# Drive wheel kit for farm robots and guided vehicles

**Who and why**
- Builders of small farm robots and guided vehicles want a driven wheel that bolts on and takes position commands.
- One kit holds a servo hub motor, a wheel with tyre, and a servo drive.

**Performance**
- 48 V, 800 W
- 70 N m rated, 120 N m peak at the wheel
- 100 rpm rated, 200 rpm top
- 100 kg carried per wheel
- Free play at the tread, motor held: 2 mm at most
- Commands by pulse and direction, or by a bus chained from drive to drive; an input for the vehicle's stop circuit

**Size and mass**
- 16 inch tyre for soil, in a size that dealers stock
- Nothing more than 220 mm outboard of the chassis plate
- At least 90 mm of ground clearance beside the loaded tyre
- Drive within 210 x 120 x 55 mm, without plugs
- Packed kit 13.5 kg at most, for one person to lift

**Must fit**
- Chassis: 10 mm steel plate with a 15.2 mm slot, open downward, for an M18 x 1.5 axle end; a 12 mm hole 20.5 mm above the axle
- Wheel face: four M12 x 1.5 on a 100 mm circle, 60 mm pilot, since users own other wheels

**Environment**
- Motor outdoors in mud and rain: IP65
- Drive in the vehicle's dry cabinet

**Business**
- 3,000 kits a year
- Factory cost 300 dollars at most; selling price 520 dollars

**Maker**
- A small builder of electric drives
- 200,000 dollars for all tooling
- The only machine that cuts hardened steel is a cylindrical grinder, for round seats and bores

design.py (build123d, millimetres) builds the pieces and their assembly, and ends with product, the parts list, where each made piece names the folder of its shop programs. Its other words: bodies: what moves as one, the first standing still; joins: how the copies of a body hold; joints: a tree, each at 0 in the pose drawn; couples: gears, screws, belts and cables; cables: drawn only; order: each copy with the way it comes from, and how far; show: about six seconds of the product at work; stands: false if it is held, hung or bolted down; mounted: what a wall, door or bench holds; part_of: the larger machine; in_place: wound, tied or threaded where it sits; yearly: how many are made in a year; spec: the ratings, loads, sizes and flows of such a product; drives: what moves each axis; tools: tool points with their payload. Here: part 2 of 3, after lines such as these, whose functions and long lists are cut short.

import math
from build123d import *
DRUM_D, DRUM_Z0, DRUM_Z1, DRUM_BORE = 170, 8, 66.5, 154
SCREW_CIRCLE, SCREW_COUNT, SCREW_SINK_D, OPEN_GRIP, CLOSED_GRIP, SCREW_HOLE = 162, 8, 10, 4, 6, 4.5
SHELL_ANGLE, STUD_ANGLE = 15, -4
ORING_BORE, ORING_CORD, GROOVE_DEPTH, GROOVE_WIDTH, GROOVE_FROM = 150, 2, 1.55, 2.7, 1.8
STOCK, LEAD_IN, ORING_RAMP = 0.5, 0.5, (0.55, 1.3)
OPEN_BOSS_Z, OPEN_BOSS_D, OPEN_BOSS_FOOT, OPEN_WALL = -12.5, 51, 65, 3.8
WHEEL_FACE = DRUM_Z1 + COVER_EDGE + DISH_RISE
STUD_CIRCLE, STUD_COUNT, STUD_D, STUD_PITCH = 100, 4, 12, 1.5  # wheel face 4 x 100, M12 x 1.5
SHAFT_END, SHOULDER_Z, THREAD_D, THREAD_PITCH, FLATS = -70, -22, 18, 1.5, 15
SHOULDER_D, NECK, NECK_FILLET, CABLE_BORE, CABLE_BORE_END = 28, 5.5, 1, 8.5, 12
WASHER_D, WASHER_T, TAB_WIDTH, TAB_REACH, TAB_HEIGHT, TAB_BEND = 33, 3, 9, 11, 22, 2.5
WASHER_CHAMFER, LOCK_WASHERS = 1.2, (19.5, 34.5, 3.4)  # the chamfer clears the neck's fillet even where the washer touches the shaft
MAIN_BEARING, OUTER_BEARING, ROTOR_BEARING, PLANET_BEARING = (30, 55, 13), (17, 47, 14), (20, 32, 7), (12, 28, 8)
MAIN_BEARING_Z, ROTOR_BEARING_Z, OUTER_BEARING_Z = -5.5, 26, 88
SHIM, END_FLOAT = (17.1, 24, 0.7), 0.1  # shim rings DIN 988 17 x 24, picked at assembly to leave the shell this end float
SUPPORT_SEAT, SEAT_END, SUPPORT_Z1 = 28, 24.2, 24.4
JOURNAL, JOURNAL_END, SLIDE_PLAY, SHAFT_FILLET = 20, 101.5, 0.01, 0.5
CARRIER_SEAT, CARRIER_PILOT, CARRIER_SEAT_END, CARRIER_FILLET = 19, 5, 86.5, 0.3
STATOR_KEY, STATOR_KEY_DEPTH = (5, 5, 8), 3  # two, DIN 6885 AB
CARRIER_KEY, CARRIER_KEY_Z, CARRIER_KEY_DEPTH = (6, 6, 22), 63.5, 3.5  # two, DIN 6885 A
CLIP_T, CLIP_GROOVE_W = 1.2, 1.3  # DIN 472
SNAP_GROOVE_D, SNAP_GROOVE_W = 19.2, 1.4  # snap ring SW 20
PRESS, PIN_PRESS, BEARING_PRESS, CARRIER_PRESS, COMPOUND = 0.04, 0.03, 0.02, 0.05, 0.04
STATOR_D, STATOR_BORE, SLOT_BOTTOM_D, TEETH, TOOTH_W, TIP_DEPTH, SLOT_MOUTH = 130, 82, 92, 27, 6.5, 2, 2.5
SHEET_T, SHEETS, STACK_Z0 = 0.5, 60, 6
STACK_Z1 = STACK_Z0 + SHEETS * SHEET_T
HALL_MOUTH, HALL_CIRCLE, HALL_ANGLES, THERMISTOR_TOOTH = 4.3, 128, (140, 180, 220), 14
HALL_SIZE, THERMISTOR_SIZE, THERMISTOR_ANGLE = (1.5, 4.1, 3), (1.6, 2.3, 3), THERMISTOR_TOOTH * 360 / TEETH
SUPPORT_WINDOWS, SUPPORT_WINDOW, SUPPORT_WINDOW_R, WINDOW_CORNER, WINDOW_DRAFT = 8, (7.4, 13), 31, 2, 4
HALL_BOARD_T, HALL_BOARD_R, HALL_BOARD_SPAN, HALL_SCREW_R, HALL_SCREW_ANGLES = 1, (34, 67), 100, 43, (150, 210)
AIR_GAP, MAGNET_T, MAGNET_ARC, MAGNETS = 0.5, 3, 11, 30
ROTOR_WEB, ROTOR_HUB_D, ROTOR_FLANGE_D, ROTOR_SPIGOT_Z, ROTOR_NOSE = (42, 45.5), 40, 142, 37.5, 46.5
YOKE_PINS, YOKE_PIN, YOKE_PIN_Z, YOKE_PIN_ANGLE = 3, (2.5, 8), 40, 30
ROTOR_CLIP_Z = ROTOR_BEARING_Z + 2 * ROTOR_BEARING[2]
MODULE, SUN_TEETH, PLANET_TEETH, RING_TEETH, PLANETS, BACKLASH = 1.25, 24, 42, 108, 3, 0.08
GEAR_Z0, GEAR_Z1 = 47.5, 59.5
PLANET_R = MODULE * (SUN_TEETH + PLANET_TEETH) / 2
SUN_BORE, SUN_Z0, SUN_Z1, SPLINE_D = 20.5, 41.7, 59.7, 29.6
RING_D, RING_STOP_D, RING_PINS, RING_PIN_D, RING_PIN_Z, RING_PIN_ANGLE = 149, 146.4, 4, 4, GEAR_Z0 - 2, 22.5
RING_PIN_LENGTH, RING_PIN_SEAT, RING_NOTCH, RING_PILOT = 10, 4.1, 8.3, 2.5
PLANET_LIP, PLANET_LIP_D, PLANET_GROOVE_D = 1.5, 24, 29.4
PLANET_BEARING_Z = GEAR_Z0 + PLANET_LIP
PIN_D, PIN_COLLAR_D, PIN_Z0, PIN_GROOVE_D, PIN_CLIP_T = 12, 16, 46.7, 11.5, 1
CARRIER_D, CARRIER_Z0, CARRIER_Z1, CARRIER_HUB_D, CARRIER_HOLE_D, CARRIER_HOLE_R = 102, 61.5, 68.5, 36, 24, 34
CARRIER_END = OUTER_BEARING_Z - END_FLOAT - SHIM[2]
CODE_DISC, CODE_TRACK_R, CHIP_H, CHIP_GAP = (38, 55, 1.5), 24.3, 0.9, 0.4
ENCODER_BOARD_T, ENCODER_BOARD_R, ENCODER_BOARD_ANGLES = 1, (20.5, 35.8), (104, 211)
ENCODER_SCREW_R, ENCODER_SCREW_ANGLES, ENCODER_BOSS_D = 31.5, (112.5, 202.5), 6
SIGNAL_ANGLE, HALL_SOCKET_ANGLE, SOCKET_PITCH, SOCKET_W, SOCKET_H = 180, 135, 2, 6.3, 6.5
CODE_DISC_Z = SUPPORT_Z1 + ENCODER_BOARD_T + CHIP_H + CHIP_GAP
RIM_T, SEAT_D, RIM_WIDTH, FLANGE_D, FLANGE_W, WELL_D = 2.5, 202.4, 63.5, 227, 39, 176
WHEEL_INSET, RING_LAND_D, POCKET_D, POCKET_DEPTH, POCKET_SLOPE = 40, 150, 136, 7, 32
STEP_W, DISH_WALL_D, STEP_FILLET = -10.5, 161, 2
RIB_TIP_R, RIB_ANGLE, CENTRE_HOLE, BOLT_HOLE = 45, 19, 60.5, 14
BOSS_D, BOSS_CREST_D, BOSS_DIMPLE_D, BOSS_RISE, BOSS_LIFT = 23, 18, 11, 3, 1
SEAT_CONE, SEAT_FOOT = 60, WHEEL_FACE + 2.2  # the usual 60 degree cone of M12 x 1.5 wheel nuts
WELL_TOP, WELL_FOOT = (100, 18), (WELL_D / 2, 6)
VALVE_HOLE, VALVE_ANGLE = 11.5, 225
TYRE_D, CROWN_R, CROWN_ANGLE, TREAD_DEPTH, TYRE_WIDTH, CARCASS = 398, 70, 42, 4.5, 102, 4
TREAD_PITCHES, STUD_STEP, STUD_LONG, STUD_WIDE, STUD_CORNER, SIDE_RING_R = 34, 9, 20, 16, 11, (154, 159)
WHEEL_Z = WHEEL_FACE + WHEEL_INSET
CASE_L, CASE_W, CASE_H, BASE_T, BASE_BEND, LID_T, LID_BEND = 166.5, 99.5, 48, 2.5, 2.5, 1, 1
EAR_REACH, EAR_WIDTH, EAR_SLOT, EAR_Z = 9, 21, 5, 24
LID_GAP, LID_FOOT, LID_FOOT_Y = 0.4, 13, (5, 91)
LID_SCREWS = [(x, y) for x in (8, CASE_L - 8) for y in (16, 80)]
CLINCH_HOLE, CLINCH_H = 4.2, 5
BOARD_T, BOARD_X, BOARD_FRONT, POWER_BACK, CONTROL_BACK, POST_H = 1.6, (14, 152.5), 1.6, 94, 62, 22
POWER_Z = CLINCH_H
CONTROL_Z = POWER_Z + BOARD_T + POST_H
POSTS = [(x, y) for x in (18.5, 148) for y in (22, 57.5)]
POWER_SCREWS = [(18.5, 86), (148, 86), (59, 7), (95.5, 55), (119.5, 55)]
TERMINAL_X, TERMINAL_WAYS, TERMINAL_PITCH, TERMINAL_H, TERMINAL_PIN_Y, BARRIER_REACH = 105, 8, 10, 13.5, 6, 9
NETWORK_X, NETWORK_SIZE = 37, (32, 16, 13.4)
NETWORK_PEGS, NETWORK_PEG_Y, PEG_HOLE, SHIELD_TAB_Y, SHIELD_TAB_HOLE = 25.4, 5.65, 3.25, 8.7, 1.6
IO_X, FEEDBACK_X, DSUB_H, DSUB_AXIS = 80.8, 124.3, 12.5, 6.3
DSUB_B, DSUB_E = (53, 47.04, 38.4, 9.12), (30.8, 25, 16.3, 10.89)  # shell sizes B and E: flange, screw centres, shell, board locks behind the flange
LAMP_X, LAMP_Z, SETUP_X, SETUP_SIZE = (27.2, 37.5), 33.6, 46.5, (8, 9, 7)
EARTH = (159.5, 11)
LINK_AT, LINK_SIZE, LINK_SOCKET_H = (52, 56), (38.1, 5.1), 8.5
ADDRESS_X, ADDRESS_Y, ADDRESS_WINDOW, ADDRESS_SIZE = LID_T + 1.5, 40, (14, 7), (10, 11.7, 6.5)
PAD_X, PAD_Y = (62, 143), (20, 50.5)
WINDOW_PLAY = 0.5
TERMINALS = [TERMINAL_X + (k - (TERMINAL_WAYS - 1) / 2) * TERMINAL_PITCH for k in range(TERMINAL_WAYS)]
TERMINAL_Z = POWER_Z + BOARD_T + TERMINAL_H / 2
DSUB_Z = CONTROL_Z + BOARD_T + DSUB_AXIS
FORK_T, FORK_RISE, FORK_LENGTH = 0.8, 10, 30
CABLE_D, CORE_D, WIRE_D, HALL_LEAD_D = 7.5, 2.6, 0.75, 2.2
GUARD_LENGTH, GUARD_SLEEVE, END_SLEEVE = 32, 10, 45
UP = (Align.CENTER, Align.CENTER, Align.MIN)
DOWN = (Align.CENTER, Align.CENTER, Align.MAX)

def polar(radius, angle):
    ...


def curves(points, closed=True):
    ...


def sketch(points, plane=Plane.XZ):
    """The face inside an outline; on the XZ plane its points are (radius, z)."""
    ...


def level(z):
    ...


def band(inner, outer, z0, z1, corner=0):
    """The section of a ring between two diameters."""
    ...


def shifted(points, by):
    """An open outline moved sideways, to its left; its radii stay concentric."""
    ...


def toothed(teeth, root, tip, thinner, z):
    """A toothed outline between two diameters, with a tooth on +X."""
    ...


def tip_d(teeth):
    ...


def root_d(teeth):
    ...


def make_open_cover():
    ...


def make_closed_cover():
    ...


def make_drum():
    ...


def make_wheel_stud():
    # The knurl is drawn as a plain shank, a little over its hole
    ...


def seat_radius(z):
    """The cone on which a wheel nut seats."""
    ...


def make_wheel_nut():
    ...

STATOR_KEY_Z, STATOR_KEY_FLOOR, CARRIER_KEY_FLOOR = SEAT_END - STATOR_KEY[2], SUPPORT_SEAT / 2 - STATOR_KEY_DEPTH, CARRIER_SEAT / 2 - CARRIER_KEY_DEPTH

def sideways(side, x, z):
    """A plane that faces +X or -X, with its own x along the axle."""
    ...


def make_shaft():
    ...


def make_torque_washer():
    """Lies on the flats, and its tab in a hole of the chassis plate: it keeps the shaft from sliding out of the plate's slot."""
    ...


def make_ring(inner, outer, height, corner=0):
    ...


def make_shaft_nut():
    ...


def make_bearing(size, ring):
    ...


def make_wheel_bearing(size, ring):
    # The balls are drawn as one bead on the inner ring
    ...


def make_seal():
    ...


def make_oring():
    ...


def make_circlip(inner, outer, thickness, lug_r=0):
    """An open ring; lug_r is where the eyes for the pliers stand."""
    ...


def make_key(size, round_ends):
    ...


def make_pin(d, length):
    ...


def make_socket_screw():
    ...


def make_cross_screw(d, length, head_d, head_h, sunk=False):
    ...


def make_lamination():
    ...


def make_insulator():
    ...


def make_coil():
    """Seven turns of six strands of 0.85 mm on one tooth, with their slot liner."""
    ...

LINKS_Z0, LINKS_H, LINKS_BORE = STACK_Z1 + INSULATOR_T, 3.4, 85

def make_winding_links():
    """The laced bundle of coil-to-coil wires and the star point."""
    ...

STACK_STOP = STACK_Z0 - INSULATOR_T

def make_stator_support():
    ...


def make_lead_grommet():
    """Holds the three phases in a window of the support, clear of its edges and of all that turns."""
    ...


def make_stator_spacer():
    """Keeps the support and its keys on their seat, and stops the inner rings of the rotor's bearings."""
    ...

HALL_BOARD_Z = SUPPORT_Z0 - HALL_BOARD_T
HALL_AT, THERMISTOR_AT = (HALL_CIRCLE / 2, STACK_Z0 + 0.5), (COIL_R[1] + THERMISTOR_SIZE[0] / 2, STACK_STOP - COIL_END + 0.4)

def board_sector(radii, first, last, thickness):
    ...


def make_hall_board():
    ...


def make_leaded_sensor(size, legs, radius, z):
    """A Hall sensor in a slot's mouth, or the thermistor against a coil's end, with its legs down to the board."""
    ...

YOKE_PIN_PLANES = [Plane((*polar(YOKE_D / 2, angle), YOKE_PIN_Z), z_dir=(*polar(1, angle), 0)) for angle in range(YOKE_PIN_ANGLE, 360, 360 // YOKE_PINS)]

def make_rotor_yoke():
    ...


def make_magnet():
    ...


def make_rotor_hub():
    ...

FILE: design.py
# ---------------------------------------------------------------- planetary stage
SUN_OUTSIDE = [(SPLINE_D / 2, SUN_Z0, -0.4), (SPLINE_D / 2, ROTOR_NOSE), (tip_d(SUN_TEETH) / 2, ROTOR_NOSE), (tip_d(SUN_TEETH) / 2, SUN_Z1, -0.4)]
SUN_INSIDE = [(SUN_BORE / 2, SUN_Z1, -0.3), (SUN_BORE / 2, SUN_Z0, -0.3)]


def gear(blank, teeth, z0, z1):
    with BuildPart() as wheel:
        extrude(toothed(teeth, root_d(teeth), tip_d(teeth) + 0.2, BACKLASH, z0), amount=z1 - z0, dir=(0, 0, 1))
        revolve(sketch(blank), Axis.Z, mode=Mode.INTERSECT)
    return wheel.part


def make_sun_gear():
    """Its teeth run on, turned down, as the spline in the rotor hub."""
    return gear(SUN_OUTSIDE + SUN_INSIDE, SUN_TEETH, SUN_Z0, SUN_Z1)


PLANET_SEAT_R, PLANET_CLIP_Z = (PLANET_BEARING[1] - BEARING_PRESS) / 2, PLANET_BEARING_Z + PLANET_BEARING[2]
PLANET_OUTSIDE = [(tip_d(PLANET_TEETH) / 2, GEAR_Z0, -0.4), (tip_d(PLANET_TEETH) / 2, GEAR_Z1, -0.4)]
PLANET_INSIDE = [(PLANET_SEAT_R, GEAR_Z1, -0.4), (PLANET_SEAT_R, PLANET_BEARING_Z, 0.3), (PLANET_LIP_D / 2, PLANET_BEARING_Z), (PLANET_LIP_D / 2, GEAR_Z0)]


def make_planet_gear():
    with BuildPart() as planet:
        add(gear(PLANET_OUTSIDE + PLANET_INSIDE, PLANET_TEETH, GEAR_Z0, GEAR_Z1))
        revolve(sketch(band(PLANET_LIP_D, PLANET_GROOVE_D, PLANET_CLIP_Z, PLANET_CLIP_Z + CLIP_GROOVE_W)), Axis.Z, mode=Mode.SUBTRACT)
    return planet.part


RING_OUTSIDE, RING_LEAD, RING_TOOTHING = RING_D + 2 * PRESS, 0.4, (RING_TEETH, MODULE * (RING_TEETH - 1.6), MODULE * (RING_TEETH + 2.5), -BACKLASH)
# The ring slides in on its pilot until its notches have found the keys, and is then pressed home; it shuts them in.
RING_RIM = [(RING_D / 2 - 0.1, GEAR_Z0, -RING_LEAD), (RING_D / 2 - 0.1, GEAR_Z0 + RING_PILOT), (RING_OUTSIDE / 2, GEAR_Z0 + RING_PILOT + 0.5), (RING_OUTSIDE / 2, GEAR_Z1)]


def make_ring_gear():
    with BuildPart() as ring:
        bore = RING_TOOTHING[1] / 2 - 1
        revolve(sketch([(bore, GEAR_Z0), *RING_RIM, (bore, GEAR_Z1)]), Axis.Z)
        extrude(toothed(*RING_TOOTHING, GEAR_Z0), amount=GEAR_Z1 - GEAR_Z0, dir=(0, 0, 1), mode=Mode.SUBTRACT)
        with Locations((0, 0, GEAR_Z0)), PolarLocations(RING_D / 2, RING_PINS, start_angle=RING_PIN_ANGLE):
            Cylinder(RING_PIN_SEAT / 2, RING_NOTCH, align=UP, mode=Mode.SUBTRACT)
    return ring.part


PIN_JOURNAL = [((PIN_D - SLIDE_PLAY) / 2, PIN_Z0, -0.3), ((PIN_D - SLIDE_PLAY) / 2, PLANET_CLIP_Z), (PIN_COLLAR_D / 2, PLANET_CLIP_Z, -0.3)]
PIN_SHANK = [(PIN_COLLAR_D / 2, CARRIER_Z0, -0.3), ((PIN_D + PIN_PRESS) / 2, CARRIER_Z0), ((PIN_D + PIN_PRESS) / 2, CARRIER_Z1, -LEAD_IN)]
PIN_GROOVE = (PLANET_BEARING_Z - PIN_CLIP_T - 0.1, PLANET_BEARING_Z)


def make_planet_pin():
    with BuildPart() as pin:
        revolve(sketch([(0, PIN_Z0), *PIN_JOURNAL, *PIN_SHANK, (0, CARRIER_Z1)]), Axis.Z)
        revolve(sketch(band(PIN_GROOVE_D, PIN_COLLAR_D, *PIN_GROOVE)), Axis.Z, mode=Mode.SUBTRACT)
    return pin.part


CARRIER_OUTSIDE = [(CARRIER_D / 2, CARRIER_Z0, -LEAD_IN), (CARRIER_D / 2, CARRIER_Z1, -LEAD_IN), (CARRIER_HUB_D / 2, CARRIER_Z1, 1.5),
                   (CARRIER_HUB_D / 2, CARRIER_END, -1)]
CARRIER_INSIDE = [(CARRIER_SEAT / 2, CARRIER_END, -0.3), (CARRIER_SEAT / 2, CARRIER_Z0, -0.3)]
CARRIER_KEYWAYS = 2 * (CARRIER_KEY_FLOOR + CARRIER_KEY[1] + 0.3)
PLANET_ANGLES = [90 + k * 360 / PLANETS for k in range(PLANETS)]


def make_carrier():
    """Its press seat alone holds 200 N m against a reaction of 147 at peak; the keys clock it and back the seat up."""
    with BuildPart() as carrier:
        revolve(sketch(CARRIER_OUTSIDE + CARRIER_INSIDE), Axis.Z)
        with Locations((0, 0, CARRIER_Z1)):
            with PolarLocations(PLANET_R, PLANETS, start_angle=PLANET_ANGLES[0]):
                Hole(PIN_D / 2)
            with PolarLocations(CARRIER_HOLE_R, PLANETS, start_angle=-PLANET_ANGLES[0]):
                Hole(CARRIER_HOLE_D / 2)
        with Locations((0, 0, CARRIER_Z0)):
            Box(CARRIER_KEYWAYS, CARRIER_KEY[0], CARRIER_END - CARRIER_Z0, align=UP, mode=Mode.SUBTRACT)
    return carrier.part


# ---------------------------------------------------------------- encoder
def make_encoder_board():
    with BuildPart() as board:
        add(board_sector(ENCODER_BOARD_R, *ENCODER_BOARD_ANGLES, ENCODER_BOARD_T))
        with Locations(*(polar(ENCODER_SCREW_R, a) for a in ENCODER_SCREW_ANGLES)):
            Hole(2.7 / 2)
    return board.part


def make_sensor_socket(ways):
    """A shrouded, keyed two-row header; it hangs under z = 0 and opens toward -Z."""
    long = ways / 2 * SOCKET_PITCH + 2.6
    with BuildPart() as socket:
        Box(SOCKET_W, long, SOCKET_H, align=DOWN)
        with Locations((0, 0, -1.5)):
            Box(SOCKET_W - 1.5, long - 1.5, SOCKET_H, align=DOWN, mode=Mode.SUBTRACT)
            Box(SOCKET_W, 2, SOCKET_H, align=(Align.MAX, Align.CENTER, Align.MAX), mode=Mode.SUBTRACT)
    return socket.part


def make_sensor_plug(ways, lead):
    """The latching housing on a lead's end, with its key in the socket's slot."""
    with BuildPart() as plug:
        with Locations((0, 0, -1.5)):
            Box(SOCKET_W - 1.6, ways / 2 * SOCKET_PITCH + 1, SOCKET_H - 1, align=DOWN)
            Box(SOCKET_W / 2, 1.9, SOCKET_H - 1, align=(Align.MAX, Align.CENTER, Align.MAX))
        with Locations((0, 0, -3)):
            Cylinder(lead / 2 + 0.3, SOCKET_H, align=DOWN, mode=Mode.SUBTRACT)
    return plug.part


# ---------------------------------------------------------------- wheel
# The face under the tyre, from the flange's edge to the top of the well; the bead seat has the standard's 5 degrees.
RIM_SIDE = [(FLANGE_D / 2, FLANGE_W), (FLANGE_D / 2 - 1.5, RIM_WIDTH / 2, 6), (SEAT_D / 2, RIM_WIDTH / 2, 5), (*WELL_TOP, 4)]
LAND_W = POCKET_DEPTH - WHEEL_INSET
# The inboard ring stops on the step in the well, which sets the rim's width and squares its seat.
DISC_SIDE = [*RIM_SIDE, (*WELL_FOOT, 4), (WELL_D / 2, STEP_W, 4), (DISH_WALL_D / 2, STEP_W, STEP_FILLET), (DISH_WALL_D / 2, LAND_W + 10, 8),
             (RING_LAND_D / 2, LAND_W, 6), (0, LAND_W)]
BACK_SIDE = [*RIM_SIDE, (WELL_TOP[0] - WELL_TOP[1] - STEP_W, -STEP_W, 4), (DISH_WALL_D / 2 + STEP_FILLET + 0.1, -STEP_W)]
# A nut's boss from its middle outward, as (radius, height over the hub), on the side toward the motor
BOSS_SIDE = [(0, BOSS_LIFT), (BOSS_DIMPLE_D / 2, BOSS_LIFT, 4), (BOSS_CREST_D / 2, BOSS_RISE, 1.5), (BOSS_D / 2, 0)]


def pocket_outline(grown):
    """The rim of the sunk mounting face, with four V ribs reaching into it."""
    with BuildSketch() as outline:
        Circle(POCKET_D / 2)
        with PolarLocations(RIB_TIP_R - 5, STUD_COUNT, start_angle=45):
            Polygon((0, 0), polar(POCKET_D / 2, -RIB_ANGLE), polar(POCKET_D / 2, RIB_ANGLE), align=None, mode=Mode.SUBTRACT)
        fillet([v for v in outline.vertices() if math.hypot(v.X, v.Y) > RIB_TIP_R + 5], 6.5)
        fillet([v for v in outline.vertices() if math.hypot(v.X, v.Y) < RIB_TIP_R], 2.6)
        if grown:
            offset(amount=grown)
    return outline.sketch


def boss_form(outline):
    with BuildPart() as boss:
        revolve(sketch(outline), Axis.Z)
    return boss.part


def disc_form(depth, top=FLANGE_W):
    """All that lies outboard of the disc's face; depth 0 is the face toward the motor, RIM_T the one toward the nuts."""
    side = shifted(DISC_SIDE, -depth)
    with BuildPart() as form:
        revolve(sketch([*side, (0, top + 1), (side[0][0] + 0.2, top + 1)]), Axis.Z)
        rim = pocket_outline((RIM_T - depth) * math.tan(math.radians(45 - POCKET_SLOPE / 2)))
        extrude(rim.moved(Pos(0, 0, LAND_W + depth)), amount=-POCKET_DEPTH, taper=POCKET_SLOPE)
        inside = lambda z: [e for e in form.edges() if abs(e.center().Z - z) < 1e-3 and math.hypot(e.position_at(0).X, e.position_at(0).Y) < POCKET_D / 2 + RIM_T]
        fillet(inside(LAND_W + depth), 2 + depth)
        fillet(inside(depth - WHEEL_INSET), 2 + RIM_T - depth)
        boss = shifted(BOSS_SIDE, depth)
        with Locations((0, 0, -WHEEL_INSET)), PolarLocations(STUD_CIRCLE / 2, STUD_COUNT):
            add(boss_form([*boss, (boss[-1][0] + 2 * (boss[-1][0] - boss[-2][0]) / BOSS_RISE, boss[-1][1] - 2), (0, boss[-1][1] - 2)]), mode=Mode.SUBTRACT)
    return form.part


SEAT_TOP = BOSS_RISE + RIM_T + 1
VALVE_SPOT = [(a + b) / 2 for a, b in zip(WELL_TOP, WELL_FOOT)]
VALVE_PLANE = Plane((*polar(VALVE_SPOT[0], VALVE_ANGLE), VALVE_SPOT[1]), z_dir=(*polar(-1, VALVE_ANGLE), 1))


def make_wheel_disc():
    # Disc, well and outboard flange are one pressing instead of a rolled band with a disc in it
    edge = shifted(DISC_SIDE, -RIM_T)[0]
    with BuildPart() as disc:
        add(disc_form(0))
        add(disc_form(RIM_T, FLANGE_W + 1), mode=Mode.SUBTRACT)
        with Locations((0, 0, FLANGE_W)):
            Cylinder(edge[0] + 10, 5, align=UP, mode=Mode.SUBTRACT)
        Hole(CENTRE_HOLE / 2, WHEEL_INSET)
        with Locations((0, 0, SEAT_TOP - WHEEL_INSET)), PolarLocations(STUD_CIRCLE / 2, STUD_COUNT):
            CounterSinkHole(BOLT_HOLE / 2, seat_radius(WHEEL_FACE + SEAT_TOP), SEAT_TOP + 1, SEAT_CONE)
        with Locations(VALVE_PLANE):
            Cylinder(VALVE_HOLE / 2, 4 * RIM_T, mode=Mode.SUBTRACT)
    return disc.part


def make_rim_ring():
    """The inboard flange and bead seat, welded airtight to the step in the well."""
    back = shifted(BACK_SIDE, -RIM_T)
    with BuildPart() as ring:
        revolve(sketch([*BACK_SIDE, *back[:0:-1], (back[0][0] + 0.08, FLANGE_W)]), Axis.Z)
    return ring.part


def make_valve():
    with BuildPart() as valve:
        revolve(sketch([(0, -4.5), (8, -4.5, 2), (8, -0.15), (VALVE_HOLE / 2 + 0.2, -0.15), (VALVE_HOLE / 2 + 0.2, RIM_T + 0.15), (6.8, RIM_T + 0.8), (6.8, RIM_T + 2),
                        (4.2, 12), (3.8, 15), (4.8, 15), (4.8, 25, 1.5), (0, 25)]), Axis.Z)
    return valve.part


CROWN_CENTRE = TYRE_D / 2 - TREAD_DEPTH - CROWN_R


def crown(angle, rise=0):
    """(radius, w) on the floor of the tread, so many degrees from its middle."""
    r, w = polar(CROWN_R + rise, angle)
    return CROWN_CENTRE + r, w


def tread_row(steps, rib_angle):
    """A row of star studs on a tie bar, and the two shoulder ribs in line with it."""
    a, b, c, half = STUD_LONG / 2, STUD_WIDE / 2, STUD_CORNER / 2, TYRE_WIDTH / 2
    quarter = [(b - 1, 0), (b, c), (b / 2, c + 0.5)]
    star = [*quarter, (0, a), *((-x, y) for x, y in quarter[::-1]), *((-x, -y) for x, y in quarter[1:]), (0, -a), *((x, -y) for x, y in quarter[:0:-1])]
    rib = [crown(rib_angle, -2), crown(rib_angle + 1, TREAD_DEPTH - 0.7), (*crown(CROWN_ANGLE + 4, 2.6), 12), (SIDE_RING_R[1] + 1.5, half + 0.6),
           (SIDE_RING_R[1] + 1.5, half - 2.5), crown(CROWN_ANGLE, -2.5)]
    with BuildPart() as row:
        with BuildSketch(Plane.XZ):
            with Locations((CROWN_CENTRE, 0)):
                Circle(CROWN_R + 2)
                Circle(CROWN_R - 1, mode=Mode.SUBTRACT)
                Polygon((0, 0), polar(2 * CROWN_R, -rib_angle - 2), polar(2 * CROWN_R, rib_angle + 2), align=None, mode=Mode.INTERSECT)
        extrude(amount=1, both=True)
        for step in steps:
            r, w = crown(step * STUD_STEP, TREAD_DEPTH - 0.3)
            x, z = polar(1, step * STUD_STEP)
            extrude(sketch(star, Plane((r, 0, w), x_dir=(-z, 0, x), z_dir=(x, 0, z))), amount=TREAD_DEPTH + 1.5, dir=(-x, 0, -z))
        for side in (1, -1):
            extrude(sketch([(p[0], side * p[1], *p[2:]) for p in rib]), amount=4.8, both=True)
    return row.part


def make_tyre():
    half, seat, wide = TYRE_WIDTH / 2, SEAT_D / 2, RIM_WIDTH / 2
    outside = [(seat - 0.95, wide - 9), (seat - 0.15, wide + 0.1, 5), (FLANGE_D / 2 - 1.5, wide + 0.1, 3), (FLANGE_D / 2 + 1, FLANGE_W - 1),
               (FLANGE_D / 2 + 2.5, FLANGE_W + 1, 0.8), (FLANGE_D / 2 + 4.5, FLANGE_W + 0.6),
               (136, half, 40), (SIDE_RING_R[0], half), (SIDE_RING_R[0] + 0.5, half + 1), (SIDE_RING_R[1] - 0.5, half + 1), (SIDE_RING_R[1], half), (168, half - 0.5, 20),
               crown(CROWN_ANGLE)]
    inside = [crown(CROWN_ANGLE - 2, -CARCASS), (165, half - CARCASS, 20), (136, half - CARCASS, 36), (FLANGE_D / 2, wide - 3, 15), outside[0]]
    pitch = 360 / TREAD_PITCHES
    with BuildSketch(Plane.XZ) as carcass:
        with BuildLine():
            add(curves(outside, False) + curves(inside, False))
            mirror(about=Plane.XZ)
            ThreePointArc(crown(CROWN_ANGLE), crown(0), crown(-CROWN_ANGLE))
            ThreePointArc(crown(CROWN_ANGLE - 2, -CARCASS), crown(0, -CARCASS), crown(2 - CROWN_ANGLE, -CARCASS))
        make_face()
    with BuildPart() as sector:  # one pitch of the tread
        revolve(carcass.sketch.rotate(Axis.Z, -pitch), Axis.Z, 3 * pitch)
        rows = tread_row((-2, 0, 2), 3.6 * STUD_STEP), tread_row((-3, -1, 1, 3), 4.2 * STUD_STEP)
        add([rows[k % 2].rotate(Axis.Z, k * pitch / 2) for k in range(3)])
        revolve(sketch(band(SEAT_D - 10, TYRE_D + 10, -TYRE_WIDTH, TYRE_WIDTH)), Axis.Z, pitch, mode=Mode.INTERSECT)
    cuts = [Plane.XZ.rotated((0, 0, angle)) for angle in (0, pitch)]
    skin = [face for face in sector.faces() if not any(all(cut.contains(Vector(v), 1e-4) for v in face.vertices()) for cut in cuts)]
    return Solid(Shell([face.rotate(Axis.Z, k * pitch) for k in range(TREAD_PITCHES) for face in skin]))


# ---------------------------------------------------------------- servo drive
def front(y):
    """A plane across the drive, with (x, z) as on its front; it faces the viewer."""
    return Plane.XZ.offset(-y)


BASE_FRONT, LID_BACK = LID_T + LID_GAP, CASE_W - BASE_T - LID_GAP
SINK_D, SINK_HOLE = 6.3, 3.4


def ear_outline():
    """The right-hand ear with its open slot, as (x, z)."""
    x0, x1, half, slot = CASE_L, CASE_L + EAR_REACH, EAR_WIDTH / 2, EAR_SLOT / 2
    lower = [(x0, -half, 0.5), (x1, -half, 2.5), (x1, -slot, 1.5), (x0 + 2, -slot, slot - 0.01)]
    return [(x, EAR_Z + z, r) for x, z, r in lower + [(x, -z, r) for x, z, r in lower[::-1]]]


def make_drive_base():
    """Floor, back wall and ears; the floor is the bridge's heat sink."""
    outside = [(BASE_FRONT, 0), (CASE_W, 0, BASE_BEND + BASE_T), (CASE_W, CASE_H)]
    with BuildPart() as base:
        extrude(sketch(outside + shifted(outside, BASE_T)[::-1], Plane.YZ), amount=CASE_L, dir=(1, 0, 0))
        right = [(CASE_L, outside[1][2]), *ear_outline(), (CASE_L, CASE_H)]
        extrude(sketch(right + [(CASE_L - x, *rest) for x, *rest in right[::-1]], front(CASE_W)), amount=BASE_T, dir=(0, -1, 0))
        with Locations(*((x, y, BASE_T) for x, y in POSTS + POWER_SCREWS)):
            Hole(CLINCH_HOLE / 2, BASE_T)
        with Locations(*(Pos(x, y) * Rot(180, 0, 0) for x, y in LID_SCREWS)):
            CounterSinkHole(SINK_HOLE / 2, SINK_D / 2, BASE_T, 90)
    return base.part


def front_windows():
    """(x0, z0, x1, z1) round network socket, terminal, both D-subs and the set-up socket."""
    low, high = POWER_Z + BOARD_T, CONTROL_Z + BOARD_T
    terminal = TERMINAL_WAYS * TERMINAL_PITCH / 2 + 0.6
    boxes = [(NETWORK_X - NETWORK_SIZE[0] / 2, low, NETWORK_X + NETWORK_SIZE[0] / 2, low + NETWORK_SIZE[2]),
             (TERMINAL_X - terminal, low, TERMINAL_X + terminal, low + TERMINAL_H),
             (IO_X - DSUB_B[0] / 2, high, FEEDBACK_X + DSUB_E[0] / 2, high + DSUB_H), (SETUP_X - SETUP_SIZE[0] / 2, high, SETUP_X + SETUP_SIZE[0] / 2, high + SETUP_SIZE[2])]
    return [(x0 - WINDOW_PLAY, z0 - WINDOW_PLAY, x1 + WINDOW_PLAY, z1 + WINDOW_PLAY) for x0, z0, x1, z1 in boxes]


LID_ROUND = LID_BEND + LID_T
LID_SIDE_FRONT, LID_HEEL, LID_FRONT_Z = LID_T + LID_GAP, 2.5, 0.3
LAMP_HOLE, ADDRESS_Z = 4, CONTROL_Z + BOARD_T + 3.5


def make_drive_lid():
    """Top, front and sides; its feet are screwed to the base from below."""
    middle = CASE_L / 2
    across = [(LID_FOOT, BASE_T), (0, BASE_T, LID_ROUND), (0, CASE_H, LID_ROUND), (CASE_L, CASE_H, LID_ROUND), (CASE_L, BASE_T, LID_ROUND), (CASE_L - LID_FOOT, BASE_T)]
    along = [(0, LID_FRONT_Z), (0, CASE_H, LID_ROUND), (2 * LID_ROUND, CASE_H)]
    with BuildPart() as lid:
        extrude(sketch(across + shifted(across, -LID_T)[::-1]), amount=LID_BACK, dir=(0, 1, 0))
        for y0, y1 in ((0, LID_FOOT_Y[0]), (LID_FOOT_Y[1], CASE_W)):  # the feet stop short of the front and of the base's bend
            with Locations((middle, y0, 0)):
                Box(CASE_L, y1 - y0, BASE_T + LID_HEEL, align=(Align.CENTER, Align.MIN, Align.MIN), mode=Mode.SUBTRACT)
        with Locations((middle, 0, 0)):
            Box(CASE_L, LID_SIDE_FRONT, CASE_H, align=(Align.CENTER, Align.MIN, Align.MIN), mode=Mode.SUBTRACT)
        with Locations((middle, 0, CASE_H)):  # corner reliefs
            Box(CASE_L, LID_ROUND + 0.5, LID_ROUND + 0.5, align=(Align.CENTER, Align.MIN, Align.MAX), mode=Mode.SUBTRACT)
        extrude(sketch(along + shifted(along, -LID_T)[::-1], Plane.YZ.offset(middle)), amount=middle - LID_ROUND - 0.5, both=True)
        with Locations((middle, 0, LID_FRONT_Z)):
            Box(CASE_L, LID_T, CASE_H - LID_ROUND - 0.5 - LID_FRONT_Z, align=(Align.CENTER, Align.MIN, Align.MIN))
        with BuildSketch(front(LID_T)):
            for x0, z0, x1, z1 in front_windows():
                with Locations((x0, z0)):
                    Rectangle(x1 - x0, z1 - z0, align=Align.MIN)
            with Locations(*((x, LAMP_Z) for x in LAMP_X)):
                Circle(LAMP_HOLE / 2)
            with Locations(EARTH):
                Circle(CLINCH_HOLE / 2)
        extrude(amount=LID_T, mode=Mode.SUBTRACT)
        with Locations((0, ADDRESS_Y, ADDRESS_Z)):  # window of the address switches
            Box(4 * LID_T, *ADDRESS_WINDOW, mode=Mode.SUBTRACT)
        with Locations(*((x, y, BASE_T + LID_T) for x, y in LID_SCREWS)):
            Hole(CLINCH_HOLE / 2, LID_T)
    return lid.part


BOARD_HOLE, TERMINAL_HOLE = 3.2, 2.6
DSUB_FACE, DSUB_FLANGE, DSUB_NOSE, JACK_H = -0.6, 0.8, 6, 5.8

PEGS = [(NETWORK_X + side * NETWORK_PEGS / 2, NETWORK_PEG_Y) for side in (1, -1)]
SHIELD_TABS = [(NETWORK_X + side * (NETWORK_SIZE[0] / 2 - 0.15), SHIELD_TAB_Y) for side in (-1, 1)]
LOCKS = [[(x + side * size[1] / 2, DSUB_FACE + DSUB_FLANGE + size[3]) for side in (1, -1)] for x, size in ((IO_X, DSUB_B), (FEEDBACK_X, DSUB_E))]
POWER_OUTLINE = [(BOARD_X[0], BOARD_FRONT, 1), (BOARD_X[1], BOARD_FRONT, 1), (BOARD_X[1], POWER_BACK, 1), (BOARD_X[0], POWER_BACK, 1)]
CONTROL_OUTLINE = [(LID_T + 1, BOARD_FRONT, 1), (BOARD_X[1], BOARD_FRONT, 1), (BOARD_X[1], CONTROL_BACK, 1), (LID_T + 1, CONTROL_BACK, 1)]


def make_power_board():
    with BuildPart() as board:
        extrude(sketch(POWER_OUTLINE, Plane.XY), amount=BOARD_T, dir=(0, 0, 1))
        with Locations(*POSTS, *POWER_SCREWS):
            Hole(BOARD_HOLE / 2, BOARD_T)
        with Locations(*((x, TERMINAL_PIN_Y) for x in TERMINALS)):
            Hole(TERMINAL_HOLE / 2, BOARD_T)
        with Locations(*PEGS):
            Hole(PEG_HOLE / 2, BOARD_T)
        with Locations(*SHIELD_TABS):
            Hole(SHIELD_TAB_HOLE / 2, BOARD_T)
    return board.part


def make_control_board():
    with BuildPart() as board:
        extrude(sketch(CONTROL_OUTLINE, Plane.XY), amount=BOARD_T, dir=(0, 0, 1))
        with Locations(*POSTS, *LOCKS[0], *LOCKS[1]):
            Hole(BOARD_HOLE / 2, BOARD_T)
    return board.part


def make_thermal_pad():
    with BuildPart() as pad:
        Box(PAD_X[1] - PAD_X[0], PAD_Y[1] - PAD_Y[0], POWER_Z - BASE_T + 0.5, align=Align.MIN)
    return pad.part


def make_clinch_nut():
    with BuildPart() as nut:
        revolve(sketch([(1.5, -0.9), (CLINCH_HOLE / 2, -0.9), (CLINCH_HOLE / 2, 0), (3.15, 0), (3.15, 1.5), (1.5, 1.5)]), Axis.Z)
    return nut.part


def make_post():
    with BuildPart() as post:
        with BuildSketch():
            RegularPolygon(2.5, 6, major_radius=False)
        extrude(amount=POST_H)
        Cylinder(1.5, 6, align=DOWN)
        with Locations((0, 0, POST_H)):
            Hole(1.5, 7)
    return post.part


TERMINAL_SEAT = -1


def make_terminal():
    """Eight-way barrier terminal, screws to the front; it stands on z = 0."""
    with BuildPart() as block:
        with Locations((0, TERMINAL_SEAT, 0)):
            Box(TERMINAL_WAYS * TERMINAL_PITCH + 1.2, 10, TERMINAL_H, align=(Align.CENTER, Align.MIN, Align.MIN))
        with BuildSketch(Plane.YZ):
            with Locations((-BARRIER_REACH / 2, TERMINAL_H / 2)):
                RectangleRounded(BARRIER_REACH, TERMINAL_H, 0.8)
        barrier = extrude(amount=0.6, both=True, mode=Mode.PRIVATE)
        with GridLocations(TERMINAL_PITCH, 1, TERMINAL_WAYS + 1, 1):
            add(barrier)
        with BuildSketch(front(TERMINAL_SEAT + 7)):
            with Locations((0, TERMINAL_H / 2)), GridLocations(TERMINAL_PITCH, 1, TERMINAL_WAYS, 1):
                Circle(2)
        extrude(amount=7, mode=Mode.SUBTRACT)
        with Locations((0, TERMINAL_PIN_Y, 0)), GridLocations(TERMINAL_PITCH, 1, TERMINAL_WAYS, 1):
            Box(2, 1.5, BOARD_T + 1.2, align=DOWN)
    return block.part


def make_terminal_screw():
    """With its captive square clamping washer."""
    with BuildPart() as screw:
        add(make_cross_screw(4, 7, 6.6, 2.6).moved(Pos(0, 0, 0.8)))
        Box(7.6, 7.6, 0.8, align=UP)
    return screw.part


def make_fork():
    """Sleeved fork terminal, bent forward at its neck; the screw's axis is Y."""
    neck = [(0, 2), (0, FORK_RISE + FORK_T / 2, 2), (-6, FORK_RISE + FORK_T / 2)]
    with BuildPart() as fork:
        extrude(sketch([(-4, -4, 1), (-2.15, -4), (-2.15, 2.15, 2.1), (2.15, 2.15, 2.1), (2.15, -4), (4, -4, 1), (4, 4, 2), (2, 6), (-2, 6), (-4, 4, 2)]), amount=FORK_T,
                dir=(0, -1, 0))
        extrude(sketch([(0, 4), *neck[1:], *shifted(neck, FORK_T)[:0:-1], (-FORK_T, 4)], Plane.YZ), amount=2, both=True)
        with Locations(Pos(0, -5, FORK_RISE) * Rot(90, 0, 0)):
            Cylinder(2.2, 4, align=UP)
    return fork.part


def make_fork_sleeve():
    with BuildPart() as sleeve:
        revolve(sketch([(2.2, 0), (2.7, 0), (2.7, 8, 2), (1.8, 11, 2), (1.8, FORK_LENGTH - 7), (CORE_D / 2, FORK_LENGTH - 7), (CORE_D / 2, 2), (2.2, 2)]), Axis.Z)
    return sleeve.part


def make_network_socket():
    """Two shielded RJ45 sockets side by side, latches down."""
    with BuildPart() as socket:
        with Locations((0, -0.5, 0)):
            Box(*NETWORK_SIZE, align=(Align.CENTER, Align.MIN, Align.MIN))
        with Locations((0, -0.5, 0.6)):
            Box(NETWORK_SIZE[0] - 3, NETWORK_SIZE[1] - 1, NETWORK_SIZE[2] - 1.6, align=(Align.CENTER, Align.MIN, Align.MIN), mode=Mode.SUBTRACT)
        with Locations((0, NETWORK_PEG_Y, 0)), GridLocations(NETWORK_PEGS, 1, 2, 1):
            Cylinder(PEG_HOLE / 2 - 0.05, BOARD_T + 1.2, align=DOWN)
    return socket.part


def make_network_insert():
    with BuildPart() as insert:
        with Locations((0, -0.3, 0.6)):
            Box(NETWORK_SIZE[0] - 3, NETWORK_SIZE[1] - 1.2, NETWORK_SIZE[2] - 1.6, align=(Align.CENTER, Align.MIN, Align.MIN))
        with BuildSketch(front(13)):
            with GridLocations(15, 1, 2, 1):
                for width, foot in ((11.9, 4.6), (6.3, 2.9), (4.1, 1.4)):
                    with Locations((0, 11.6)):
                        Rectangle(width, 11.6 - foot, align=(Align.CENTER, Align.MAX))
        extrude(amount=14, mode=Mode.SUBTRACT)
    return insert.part


def d_shape(width, height, y):
    lean = height * math.tan(math.radians(10))
    return sketch([(-width / 2 - 0.4, height / 2, 2.2), (-width / 2 - 0.4 + lean, -height / 2, 2.2), (width / 2 + 0.4 - lean, -height / 2, 2.2),
                   (width / 2 + 0.4, height / 2, 2.2)], front(y))


def contacts(size):
    """(x, z) of a socket's contacts by their numbers, seen from the front: 1 is at the top right. A 25-way shell B, or a three-row 15-way shell E."""
    if size is DSUB_B:
        return [(((count - 1) / 2 - k) * 2.77, z) for z, count in ((1.42, 13), (-1.42, 12)) for k in range(count)]
    return [((2 - k) * 2.29 + shift, z) for z, shift in ((1.98, -0.265), (0, 0.88), (-1.98, -0.265)) for k in range(5)]


def make_dsub_shell(size):
    """Flange, shell and both jack screws of a right-angle socket; its axis is Y."""
    with BuildPart() as shell:
        with BuildSketch(front(DSUB_FACE + DSUB_FLANGE)):
            RectangleRounded(size[0], DSUB_H, 1)
        extrude(amount=0.8)
        extrude(d_shape(size[2], 7.9, DSUB_FACE), amount=DSUB_NOSE, dir=(0, -1, 0))
        extrude(d_shape(size[2] - 1, 6.9, DSUB_FACE + DSUB_FLANGE), amount=DSUB_NOSE + DSUB_FLANGE, dir=(0, -1, 0), mode=Mode.SUBTRACT)
        with BuildSketch(front(DSUB_FACE)):
            with GridLocations(size[1], 1, 2, 1):
                RegularPolygon(2.35, 6, major_radius=False)
                Circle(1.42, mode=Mode.SUBTRACT)
        extrude(amount=JACK_H)
    return shell.part


def make_dsub_insert(size):
    with BuildPart() as insert:
        with Locations((0, DSUB_FACE + DSUB_FLANGE, -DSUB_AXIS)):
            Box(size[0], size[3] + 3.5, DSUB_H, align=(Align.CENTER, Align.MIN, Align.MIN))
            with Locations((0, size[3], 0)), GridLocations(size[1], 1, 2, 1):  # board locks
                Cylinder(BOARD_HOLE / 2 - 0.05, BOARD_T + 1.5, align=DOWN)
        extrude(d_shape(size[2] - 1, 6.9, DSUB_FACE + DSUB_FLANGE), amount=DSUB_NOSE + DSUB_FLANGE, dir=(0, -1, 0))
        with BuildSketch(front(DSUB_FACE - 1)):
            with Locations(*contacts(size)):
                Circle(0.6)
        extrude(amount=DSUB_NOSE, mode=Mode.SUBTRACT)
    return insert.part


PLUG_FACE, HOOD_LENGTH, HOOD_SCREWS, HOOD_SEAT = DSUB_FACE - DSUB_NOSE - 0.2, 36, [(side * 6.3, -29) for side in (1, -1)], 4


def make_plug_shell():
    with BuildPart() as plug:
        with BuildSketch(front(PLUG_FACE)):
            RectangleRounded(DSUB_E[0], DSUB_H, 1)
            with GridLocations(DSUB_E[1], 1, 2, 1):
                Circle(1.55, mode=Mode.SUBTRACT)
        extrude(amount=0.8)
        extrude(d_shape(DSUB_E[2] + 1.2, 9.1, PLUG_FACE), amount=DSUB_NOSE - 0.3, dir=(0, 1, 0))
        extrude(d_shape(DSUB_E[2] + 0.2, 8.1, PLUG_FACE), amount=DSUB_NOSE, dir=(0, 1, 0), mode=Mode.SUBTRACT)
        with BuildSketch(front(PLUG_FACE)):
            with Locations(*contacts(DSUB_E)):
                Circle(0.5)
        extrude(amount=-4.5)
    return plug.part


def make_plug_hood():
    """-Y runs from the plug's flange toward the lead. It is flush with the flange, which leaves room for a 25-way hood of 56 beside it."""
    half = [(DSUB_E[0] / 2, 0), (DSUB_E[0] / 2, -9, 1), (9.5, -9, 1), (9.5, -14), (9.5, -HOOD_LENGTH, 2)]
    outline = sketch(half + [(-p[0], *p[1:]) for p in half[::-1]], Plane.XY)
    with BuildPart() as hood:
        extrude(outline, amount=7.5, both=True)
        with Locations((0, 0, 6.95), (0, 0, -6.95)):  # lips over the flange
            Box(16, 4, 1.1)
        with Locations((0, -14, 7.5), (0, -14, -7.5)):  # grip panels
            Box(14, 10, 1, mode=Mode.SUBTRACT)
        with BuildSketch(level(HOOD_SEAT), level(-HOOD_SEAT - 3.5)):  # notches of the hood's screws
            with Locations(*((1.5 * x, y) for x, y in HOOD_SCREWS)):
                SlotCenterToCenter(HOOD_SCREWS[0][0], 5.4)
        extrude(amount=3.5, mode=Mode.SUBTRACT)
        with Locations(*((x, y, HOOD_SEAT) for x, y in HOOD_SCREWS)):
            Hole(2.5 / 2, 2 * HOOD_SEAT)
        with BuildSketch(level(-0.15)):  # seam between the two halves
            add(outline)
            offset(amount=-0.3, mode=Mode.SUBTRACT)
        extrude(amount=0.3, mode=Mode.SUBTRACT)
        with BuildSketch(front(0)):
            with GridLocations(DSUB_E[1], 1, 2, 1):
                Circle(1.55)
        extrude(amount=9, mode=Mode.SUBTRACT)
        with BuildSketch(front(-HOOD_LENGTH + 12)):
            Circle(3.2)
        extrude(amount=12, mode=Mode.SUBTRACT)
    return hood.part


def make_setup_socket():
    with BuildPart() as socket:
        with Locations((0, -0.3, 0)):
            Box(*SETUP_SIZE, align=(Align.CENTER, Align.MIN, Align.MIN))
        with Locations((0, -0.3, 1.2)):
            Box(SETUP_SIZE[0] - 2, 6, 4, align=(Align.CENTER, Align.MIN, Align.MIN), mode=Mode.SUBTRACT)
            Box(2.5, 6, 5, align=(Align.CENTER, Align.MIN, Align.MIN), mode=Mode.SUBTRACT)
            with Locations((0, 1.5, 2)), GridLocations(2, 1, 3, 1):
                Box(0.5, 4.5, 0.5, align=(Align.CENTER, Align.MIN, Align.CENTER))
    return socket.part


def make_lamp():
    """A 3 mm LED in its right-angle holder."""
    high = LAMP_Z - CONTROL_Z - BOARD_T
    with BuildPart() as lamp:
        with Locations((0, 2, 0)):
            Box(4.6, 6.4, high + 2.5, align=(Align.CENTER, Align.MIN, Align.MIN))
        revolve(sketch([(0, 2), (1.5, 2), (1.5, -1.2, 1.4), (0, -1.2)], level(high)), Axis((0, 0, high), (0, 1, 0)))
    return lamp.part


def make_address_switch():
    """Four piano levers, facing -X."""
    with BuildPart() as switch:
        Box(*ADDRESS_SIZE, align=(Align.MIN, Align.CENTER, Align.MIN))
        with Locations((0, 0, 3.5)), GridLocations(1, 2.54, 1, 4):
            Box(2.4, 1.5, 1.4)
    return switch.part


def link_pins():
    return GridLocations(2.54, 2.54, 15, 2)


def make_link_header():
    with BuildPart() as header:
        Box(*LINK_SIZE, POST_H - LINK_SOCKET_H - 0.3, align=UP)
        with link_pins():
            Box(0.64, 0.64, POST_H - 2.5, align=UP)
    return header.part


def make_link_socket():
    with BuildPart() as socket:
        Box(*LINK_SIZE, LINK_SOCKET_H, align=DOWN)
        with Locations((0, 0, -2)), link_pins():
            Box(0.9, 0.9, LINK_SOCKET_H, align=DOWN, mode=Mode.SUBTRACT)
    return socket.part


def make_guard_sleeve():
    """Shrunk over the end of the guard and down onto the cable."""
    start, wire = GUARD_LENGTH - GUARD_SLEEVE, CABLE_D / 2 + 1.1
    with BuildPart() as sleeve:
        revolve(sketch([(wire, start), (wire + 0.7, start), (wire + 0.7, GUARD_LENGTH + 0.5, 1), (CABLE_D / 2 + 0.6, GUARD_LENGTH + 2.5), (CABLE_D / 2, GUARD_LENGTH + 2.5),
                        (CABLE_D / 2, GUARD_LENGTH), (wire, GUARD_LENGTH)]), Axis.Z)
    return sleeve.part


def make_end_sleeve():
    """Shrunk over the sheath's end, where the leads part."""
    with BuildPart() as sleeve:
        revolve(sketch([(CABLE_D / 2, 0), (CABLE_D / 2 + 0.7, 0, 0.4), (CABLE_D / 2 + 0.7, END_SLEEVE, 0.4), (CABLE_D / 2, END_SLEEVE)]), Axis.Z)
    return sleeve.part


def make_cable_guard():
    # Close-wound spring wire; the turns are drawn as rings
    turns = [p for k in range(GUARD_LENGTH) for p in ((CABLE_D / 2 + 0.75, k), (CABLE_D / 2 + 1.1, k + 0.3), (CABLE_D / 2 + 1.1, k + 0.7))]
    with BuildPart() as guard:
        revolve(sketch([(CABLE_D / 2, 0), *turns, (CABLE_D / 2 + 0.75, GUARD_LENGTH), (CABLE_D / 2, GUARD_LENGTH)]), Axis.Z)
    return guard.part


# ---------------------------------------------------------------- places
AXLE_HEIGHT = TYRE_D / 2
AXLE = Location(Plane((0, 0, AXLE_HEIGHT), x_dir=(0, 1, 0), z_dir=(1, 0, 0)))
SHELL = AXLE * Rot(0, 0, SHELL_ANGLE)
WHEEL = SHELL * Rot(0, 0, STUD_ANGLE) * Pos(0, 0, WHEEL_Z)
DRIVE_AT, DRIVE_TURN = (-290, 175, 0), -40
DRIVE = Pos(*DRIVE_AT) * Rot(0, 0, DRIVE_TURN)
FLIP, FACING = Rot(180, 0, 0), Rot(90, 0, 0)
PHASE_WAYS = (4, 5, 6)
PLUG = DRIVE * Pos(FEEDBACK_X, 0, DSUB_Z)
CABLE_BEND, SHEATH_END, BREAKOUT = 3 * CABLE_D + 1, -14, (118, -112, 20)
DROOP = Vector(0, -0.8, -0.6)
GUARD_WAY = Vector(0.5, 0, 0) + DROOP * math.sqrt(0.75)
CABLE_KNEE = Vector(SHAFT_END - 1 - CABLE_BEND, 0, AXLE_HEIGHT)
CABLE_ELBOW = CABLE_KNEE + DROOP * CABLE_BEND * (1 + math.tan(math.radians(15)))
GUARD_FROM = CABLE_ELBOW + GUARD_WAY * (CABLE_BEND * math.tan(math.radians(15)) + 1)
GUARD = Location(Plane(GUARD_FROM, z_dir=GUARD_WAY))
LAST_BEND = (BREAKOUT[0], -202, CABLE_D / 2 + 2)
CABLE_END = DRIVE * Location(Plane(BREAKOUT, z_dir=Vector(LAST_BEND) - Vector(BREAKOUT)))
SIGNAL_SOCKET, HALL_SOCKET = (AXLE * Rot(0, 0, angle) * Pos(SUPPORT_WINDOW_R, 0, SUPPORT_Z1) for angle in (SIGNAL_ANGLE, HALL_SOCKET_ANGLE))


def on_axle(z, x=0, y=0):
    return AXLE * Pos(x, y, z)


def round_shell(radius, count, z, start=0):
    return [SHELL * Rot(0, 0, start + k * 360 / count) * Pos(radius, 0, z) for k in range(count)]


def at_planets(z):
    return [on_axle(z, *polar(PLANET_R, angle)) for angle in PLANET_ANGLES]


def world(frame, *point):
    return (frame * Pos(*point)).position


def run(points, radius, frame=Location()):
    """A cable's way along a polygon whose corners are bent at a radius."""
    points, way = [world(frame, *p) for p in points], []
    for k, here in enumerate(points):
        before = (here - points[k - 1] if k else points[1] - here).normalized()
        after = (points[k + 1] - here).normalized() if k < len(points) - 1 else before
        cut = radius * math.tan(math.radians(before.get_angle(after)) / 2)
        for point, heading in ((here - before * cut, before), (here + after * cut, after)):
            if not way or (point - way[-1][0]).length > 0.5:
                way.append((point, heading))
    return [["axle", [round(v, 2) for v in point], [round(v, 3) for v in heading]] for point, heading in way]


def copies(piece, count):
    return [f"{piece}-{k + 1}" for k in range(count)]


if __name__ == "__main__":
    lamination, insulator, coil, magnet, planet, pin = make_lamination(), make_insulator(), make_coil(), make_magnet(), make_planet_gear(), make_planet_pin()
    rotor_rings, planet_rings = ([make_bearing(size, ring) for ring in ("inner", "outer")] for size in (ROTOR_BEARING, PLANET_BEARING))
    cover_screw, stud, nut, oring, hall = make_socket_screw(), make_wheel_stud(), make_wheel_nut(), make_oring(), make_leaded_sensor(HALL_SIZE, 3, *HALL_AT)
    pin_clip, planet_clip = make_circlip(PIN_GROOVE_D, 14.9, PIN_CLIP_T, 7.4), make_circlip(23.6, PLANET_GROOVE_D, CLIP_T)
    round_key, yoke_pin, stator_key, carrier_key = make_pin(RING_PIN_D, RING_PIN_LENGTH), make_pin(*YOKE_PIN), make_key(STATOR_KEY, 1), make_key(CARRIER_KEY, 2)
    hall_screw, encoder_screw, hood_screw = make_cross_screw(2.5, 5, 5, 2.1), make_cross_screw(2.5, 6, 5, 2.1), make_cross_screw(2.5, 8, 5, 2.1)
    board_screw, lid_screw = make_cross_screw(3, 6, 5.6, 2.4), make_cross_screw(3, 6, 5.5, 1.65, True)
    clinch_nut, standoff, post = make_clinch_nut(), make_ring(3, CLINCH_HOLE, CLINCH_H), make_post()
    terminal_screw, fork, sleeve, lamp = make_terminal_screw(), make_fork(), make_fork_sleeve(), make_lamp()
    jack_screw = make_cross_screw(2.84, 14, 4.6, 2)
    power_top, control_top = POWER_Z + BOARD_T, CONTROL_Z + BOARD_T
    assembly = Compound(children=[
        AXLE * make_shaft(),  # Shaft-1
        on_axle(SHOULDER_Z - WASHER_T) * make_ring(19, WASHER_D, WASHER_T, -WASHER_CHAMFER),  # Shoulder washer-1
        on_axle(SHOULDER_Z - WASHER_T) * Rot(0, 180, 0) * make_torque_washer(),  # Torque washer-1
        on_axle(SHOULDER_Z - 2 * WASHER_T - LOCK_WASHERS[2]) * make_ring(*LOCK_WASHERS, -0.6),  # Locking washers-1
        on_axle(SHOULDER_Z - 2 * WASHER_T - LOCK_WASHERS[2]) * Rot(0, 0, 50) * FLIP * make_shaft_nut(),  # Shaft nut-1
        on_axle(SHAFT_END + 1) * make_ring(CABLE_D, CABLE_BORE, SHEATH_END - SHAFT_END - 1),  # Cable seal-1
        on_axle(MAIN_BEARING_Z) * make_wheel_bearing(MAIN_BEARING, "inner"),  # Main bearing inner ring-1
        on_axle(MAIN_BEARING_Z) * make_wheel_bearing(MAIN_BEARING, "outer"),  # Main bearing outer ring-1
        on_axle(OPEN_BOSS_Z) * make_seal(),  # Shaft seal-1
        SHELL * make_open_cover(),  # Open cover-1
        SHELL * make_drum(),  # Drum-1
        SHELL * make_closed_cover(),  # Closed cover-1
        *[on_axle(z + way * (GROOVE_FROM + GROOVE_WIDTH / 2)) * oring for z, way in ((DRUM_Z0, 1), (DRUM_Z1, -1))],  # Cover O-ring
        *[place * FLIP * cover_screw for place in round_shell(SCREW_CIRCLE / 2, SCREW_COUNT, DRUM_Z0 - OPEN_GRIP)],  # Cover screw
        *[place * cover_screw for place in round_shell(SCREW_CIRCLE / 2, SCREW_COUNT, DRUM_Z1 + CLOSED_GRIP)],  # Cover screw
        *[place * stud for place in round_shell(STUD_CIRCLE / 2, STUD_COUNT, 0, STUD_ANGLE)],  # Wheel stud
        *[place * nut for place in round_shell(STUD_CIRCLE / 2, STUD_COUNT, 0, STUD_ANGLE)],  # Wheel nut
        *[AXLE * Location(sideways(side, STATOR_KEY_FLOOR, STATOR_KEY_Z)) * stator_key for side in (1, -1)],  # Stator key
        AXLE * make_stator_support(),  # Stator support-1
        AXLE * make_lead_grommet(),  # Lead grommet-1
        AXLE * make_stator_spacer(),  # Stator spacer-1
        *[on_axle(STACK_Z0 + k * SHEET_T) * lamination for k in range(SHEETS)],  # Lamination
        *[on_axle(z) * insulator for z in (STACK_STOP, STACK_Z1)],  # End insulator
        *[on_axle((STACK_Z0 + STACK_Z1) / 2) * Rot(0, 0, k * 360 / TEETH) * coil for k in range(TEETH)],  # Coil
        on_axle(LINKS_Z0) * make_winding_links(),  # Winding links-1
        on_axle(HALL_BOARD_Z) * make_hall_board(),  # Hall board-1
        *[on_axle(HALL_BOARD_Z, *polar(HALL_SCREW_R, angle)) * FLIP * hall_screw for angle in HALL_SCREW_ANGLES],  # Hall board screw
        *[AXLE * Rot(0, 0, angle) * hall for angle in HALL_ANGLES],  # Hall sensor
        AXLE * Rot(0, 0, THERMISTOR_ANGLE) * make_leaded_sensor(THERMISTOR_SIZE, 2, *THERMISTOR_AT),  # Thermistor-1
        AXLE * make_rotor_yoke(),  # Rotor yoke-1
        *[AXLE * Rot(0, 0, k * 360 / MAGNETS) * magnet for k in range(MAGNETS)],  # Magnet
        AXLE * make_rotor_hub(),  # Rotor hub-1
        *[AXLE * Location(plane) * FLIP * yoke_pin for plane in YOKE_PIN_PLANES],  # Yoke pin
        *[on_axle(ROTOR_BEARING_Z + k * ROTOR_BEARING[2]) * rotor_rings[0] for k in range(2)],  # Rotor bearing inner ring
        *[on_axle(ROTOR_BEARING_Z + k * ROTOR_BEARING[2]) * rotor_rings[1] for k in range(2)],  # Rotor bearing outer ring
        on_axle(ROTOR_CLIP_Z) * make_circlip(SNAP_GROOVE_D, 22.7, CLIP_T),  # Rotor snap ring-1
        AXLE * make_sun_gear(),  # Sun gear-1
        *[AXLE * Location(sideways(side, CARRIER_KEY_FLOOR, CARRIER_KEY_Z)) * carrier_key for side in (1, -1)],  # Carrier key
        AXLE * make_carrier(),  # Carrier-1
        *[place * pin for place in at_planets(0)],  # Planet pin
        *[place * Rot(0, 0, angle + 180 / PLANET_TEETH) * planet for place, angle in zip(at_planets(0), PLANET_ANGLES)],  # Planet gear
        *[place * planet_rings[0] for place in at_planets(PLANET_BEARING_Z)],  # Planet bearing inner ring
        *[place * planet_rings[1] for place in at_planets(PLANET_BEARING_Z)],  # Planet bearing outer ring
        *[place * planet_clip for place in at_planets(PLANET_CLIP_Z)],  # Planet snap ring
        *[place * pin_clip for place in at_planets(PLANET_BEARING_Z - PIN_CLIP_T)],  # Pin circlip
        SHELL * make_ring_gear(),  # Ring gear-1
        *[place * round_key for place in round_shell(RING_D / 2, RING_PINS, RING_PIN_Z, RING_PIN_ANGLE)],  # Ring gear key
        on_axle(OUTER_BEARING_Z) * make_wheel_bearing(OUTER_BEARING, "inner"),  # Outer bearing inner ring-1
        on_axle(OUTER_BEARING_Z) * make_wheel_bearing(OUTER_BEARING, "outer"),  # Outer bearing outer ring-1
        on_axle(CARRIER_END) * make_ring(*SHIM),  # Bearing shim-1
        on_axle(SUPPORT_Z1) * make_encoder_board(),  # Encoder board-1
        *[on_axle(SUPPORT_Z1 + ENCODER_BOARD_T, *polar(ENCODER_SCREW_R, angle)) * encoder_screw for angle in ENCODER_SCREW_ANGLES],  # Encoder board screw
        SIGNAL_SOCKET * make_sensor_socket(8),  # Signal socket-1
        SIGNAL_SOCKET * make_sensor_plug(8, CORE_D),  # Signal plug-1
        HALL_SOCKET * make_sensor_socket(6),  # Hall socket-1
        HALL_SOCKET * make_sensor_plug(6, HALL_LEAD_D),  # Hall plug-1
        on_axle(CODE_DISC_Z) * make_ring(*CODE_DISC),  # Encoder magnet-1
        WHEEL * make_wheel_disc(),  # Wheel disc-1
        WHEEL * FLIP * make_rim_ring(),  # Rim ring-1
        WHEEL * Location(VALVE_PLANE) * make_valve(),  # Valve-1
        WHEEL * make_tyre(),  # Tyre-1
        GUARD * make_cable_guard(),  # Cable guard-1
        GUARD * make_guard_sleeve(),  # Guard sleeve-1
        CABLE_END * make_end_sleeve(),  # End sleeve-1
        DRIVE * make_drive_base(),  # Drive base-1
        *[DRIVE * Pos(x, y) * standoff for x, y in POSTS + POWER_SCREWS],  # Standoff
        DRIVE * Pos(PAD_X[0], PAD_Y[0], BASE_T) * make_thermal_pad(),  # Thermal pad-1
        DRIVE * Pos(0, 0, POWER_Z) * make_power_board(),  # Power board-1
        DRIVE * Pos(TERMINAL_X, 0, power_top) * make_terminal(),  # Barrier terminal-1
        *[DRIVE * Pos(x, TERMINAL_SEAT - FORK_T * (k in PHASE_WAYS), TERMINAL_Z) * FACING * terminal_screw for k, x in enumerate(TERMINALS)],  # Terminal screw
        DRIVE * Pos(NETWORK_X, 0, power_top) * make_network_socket(),  # Network socket shield-1
        DRIVE * Pos(NETWORK_X, 0, power_top) * make_network_insert(),  # Network socket-1
        DRIVE * Pos(*LINK_AT, power_top) * make_link_header(),  # Link header-1
        *[DRIVE * Pos(x, y, power_top) * post for x, y in POSTS],  # Board post
        *[DRIVE * Pos(x, y, power_top) * board_screw for x, y in POWER_SCREWS],  # Board screw
        DRIVE * Pos(0, 0, CONTROL_Z) * make_control_board(),  # Control board-1
        DRIVE * Pos(*LINK_AT, CONTROL_Z) * make_link_socket(),  # Link socket-1
        *[DRIVE * Pos(x, y, control_top) * board_screw for x, y in POSTS],  # Board screw
        DRIVE * Pos(IO_X, 0, DSUB_Z) * make_dsub_shell(DSUB_B),  # Control socket shell-1
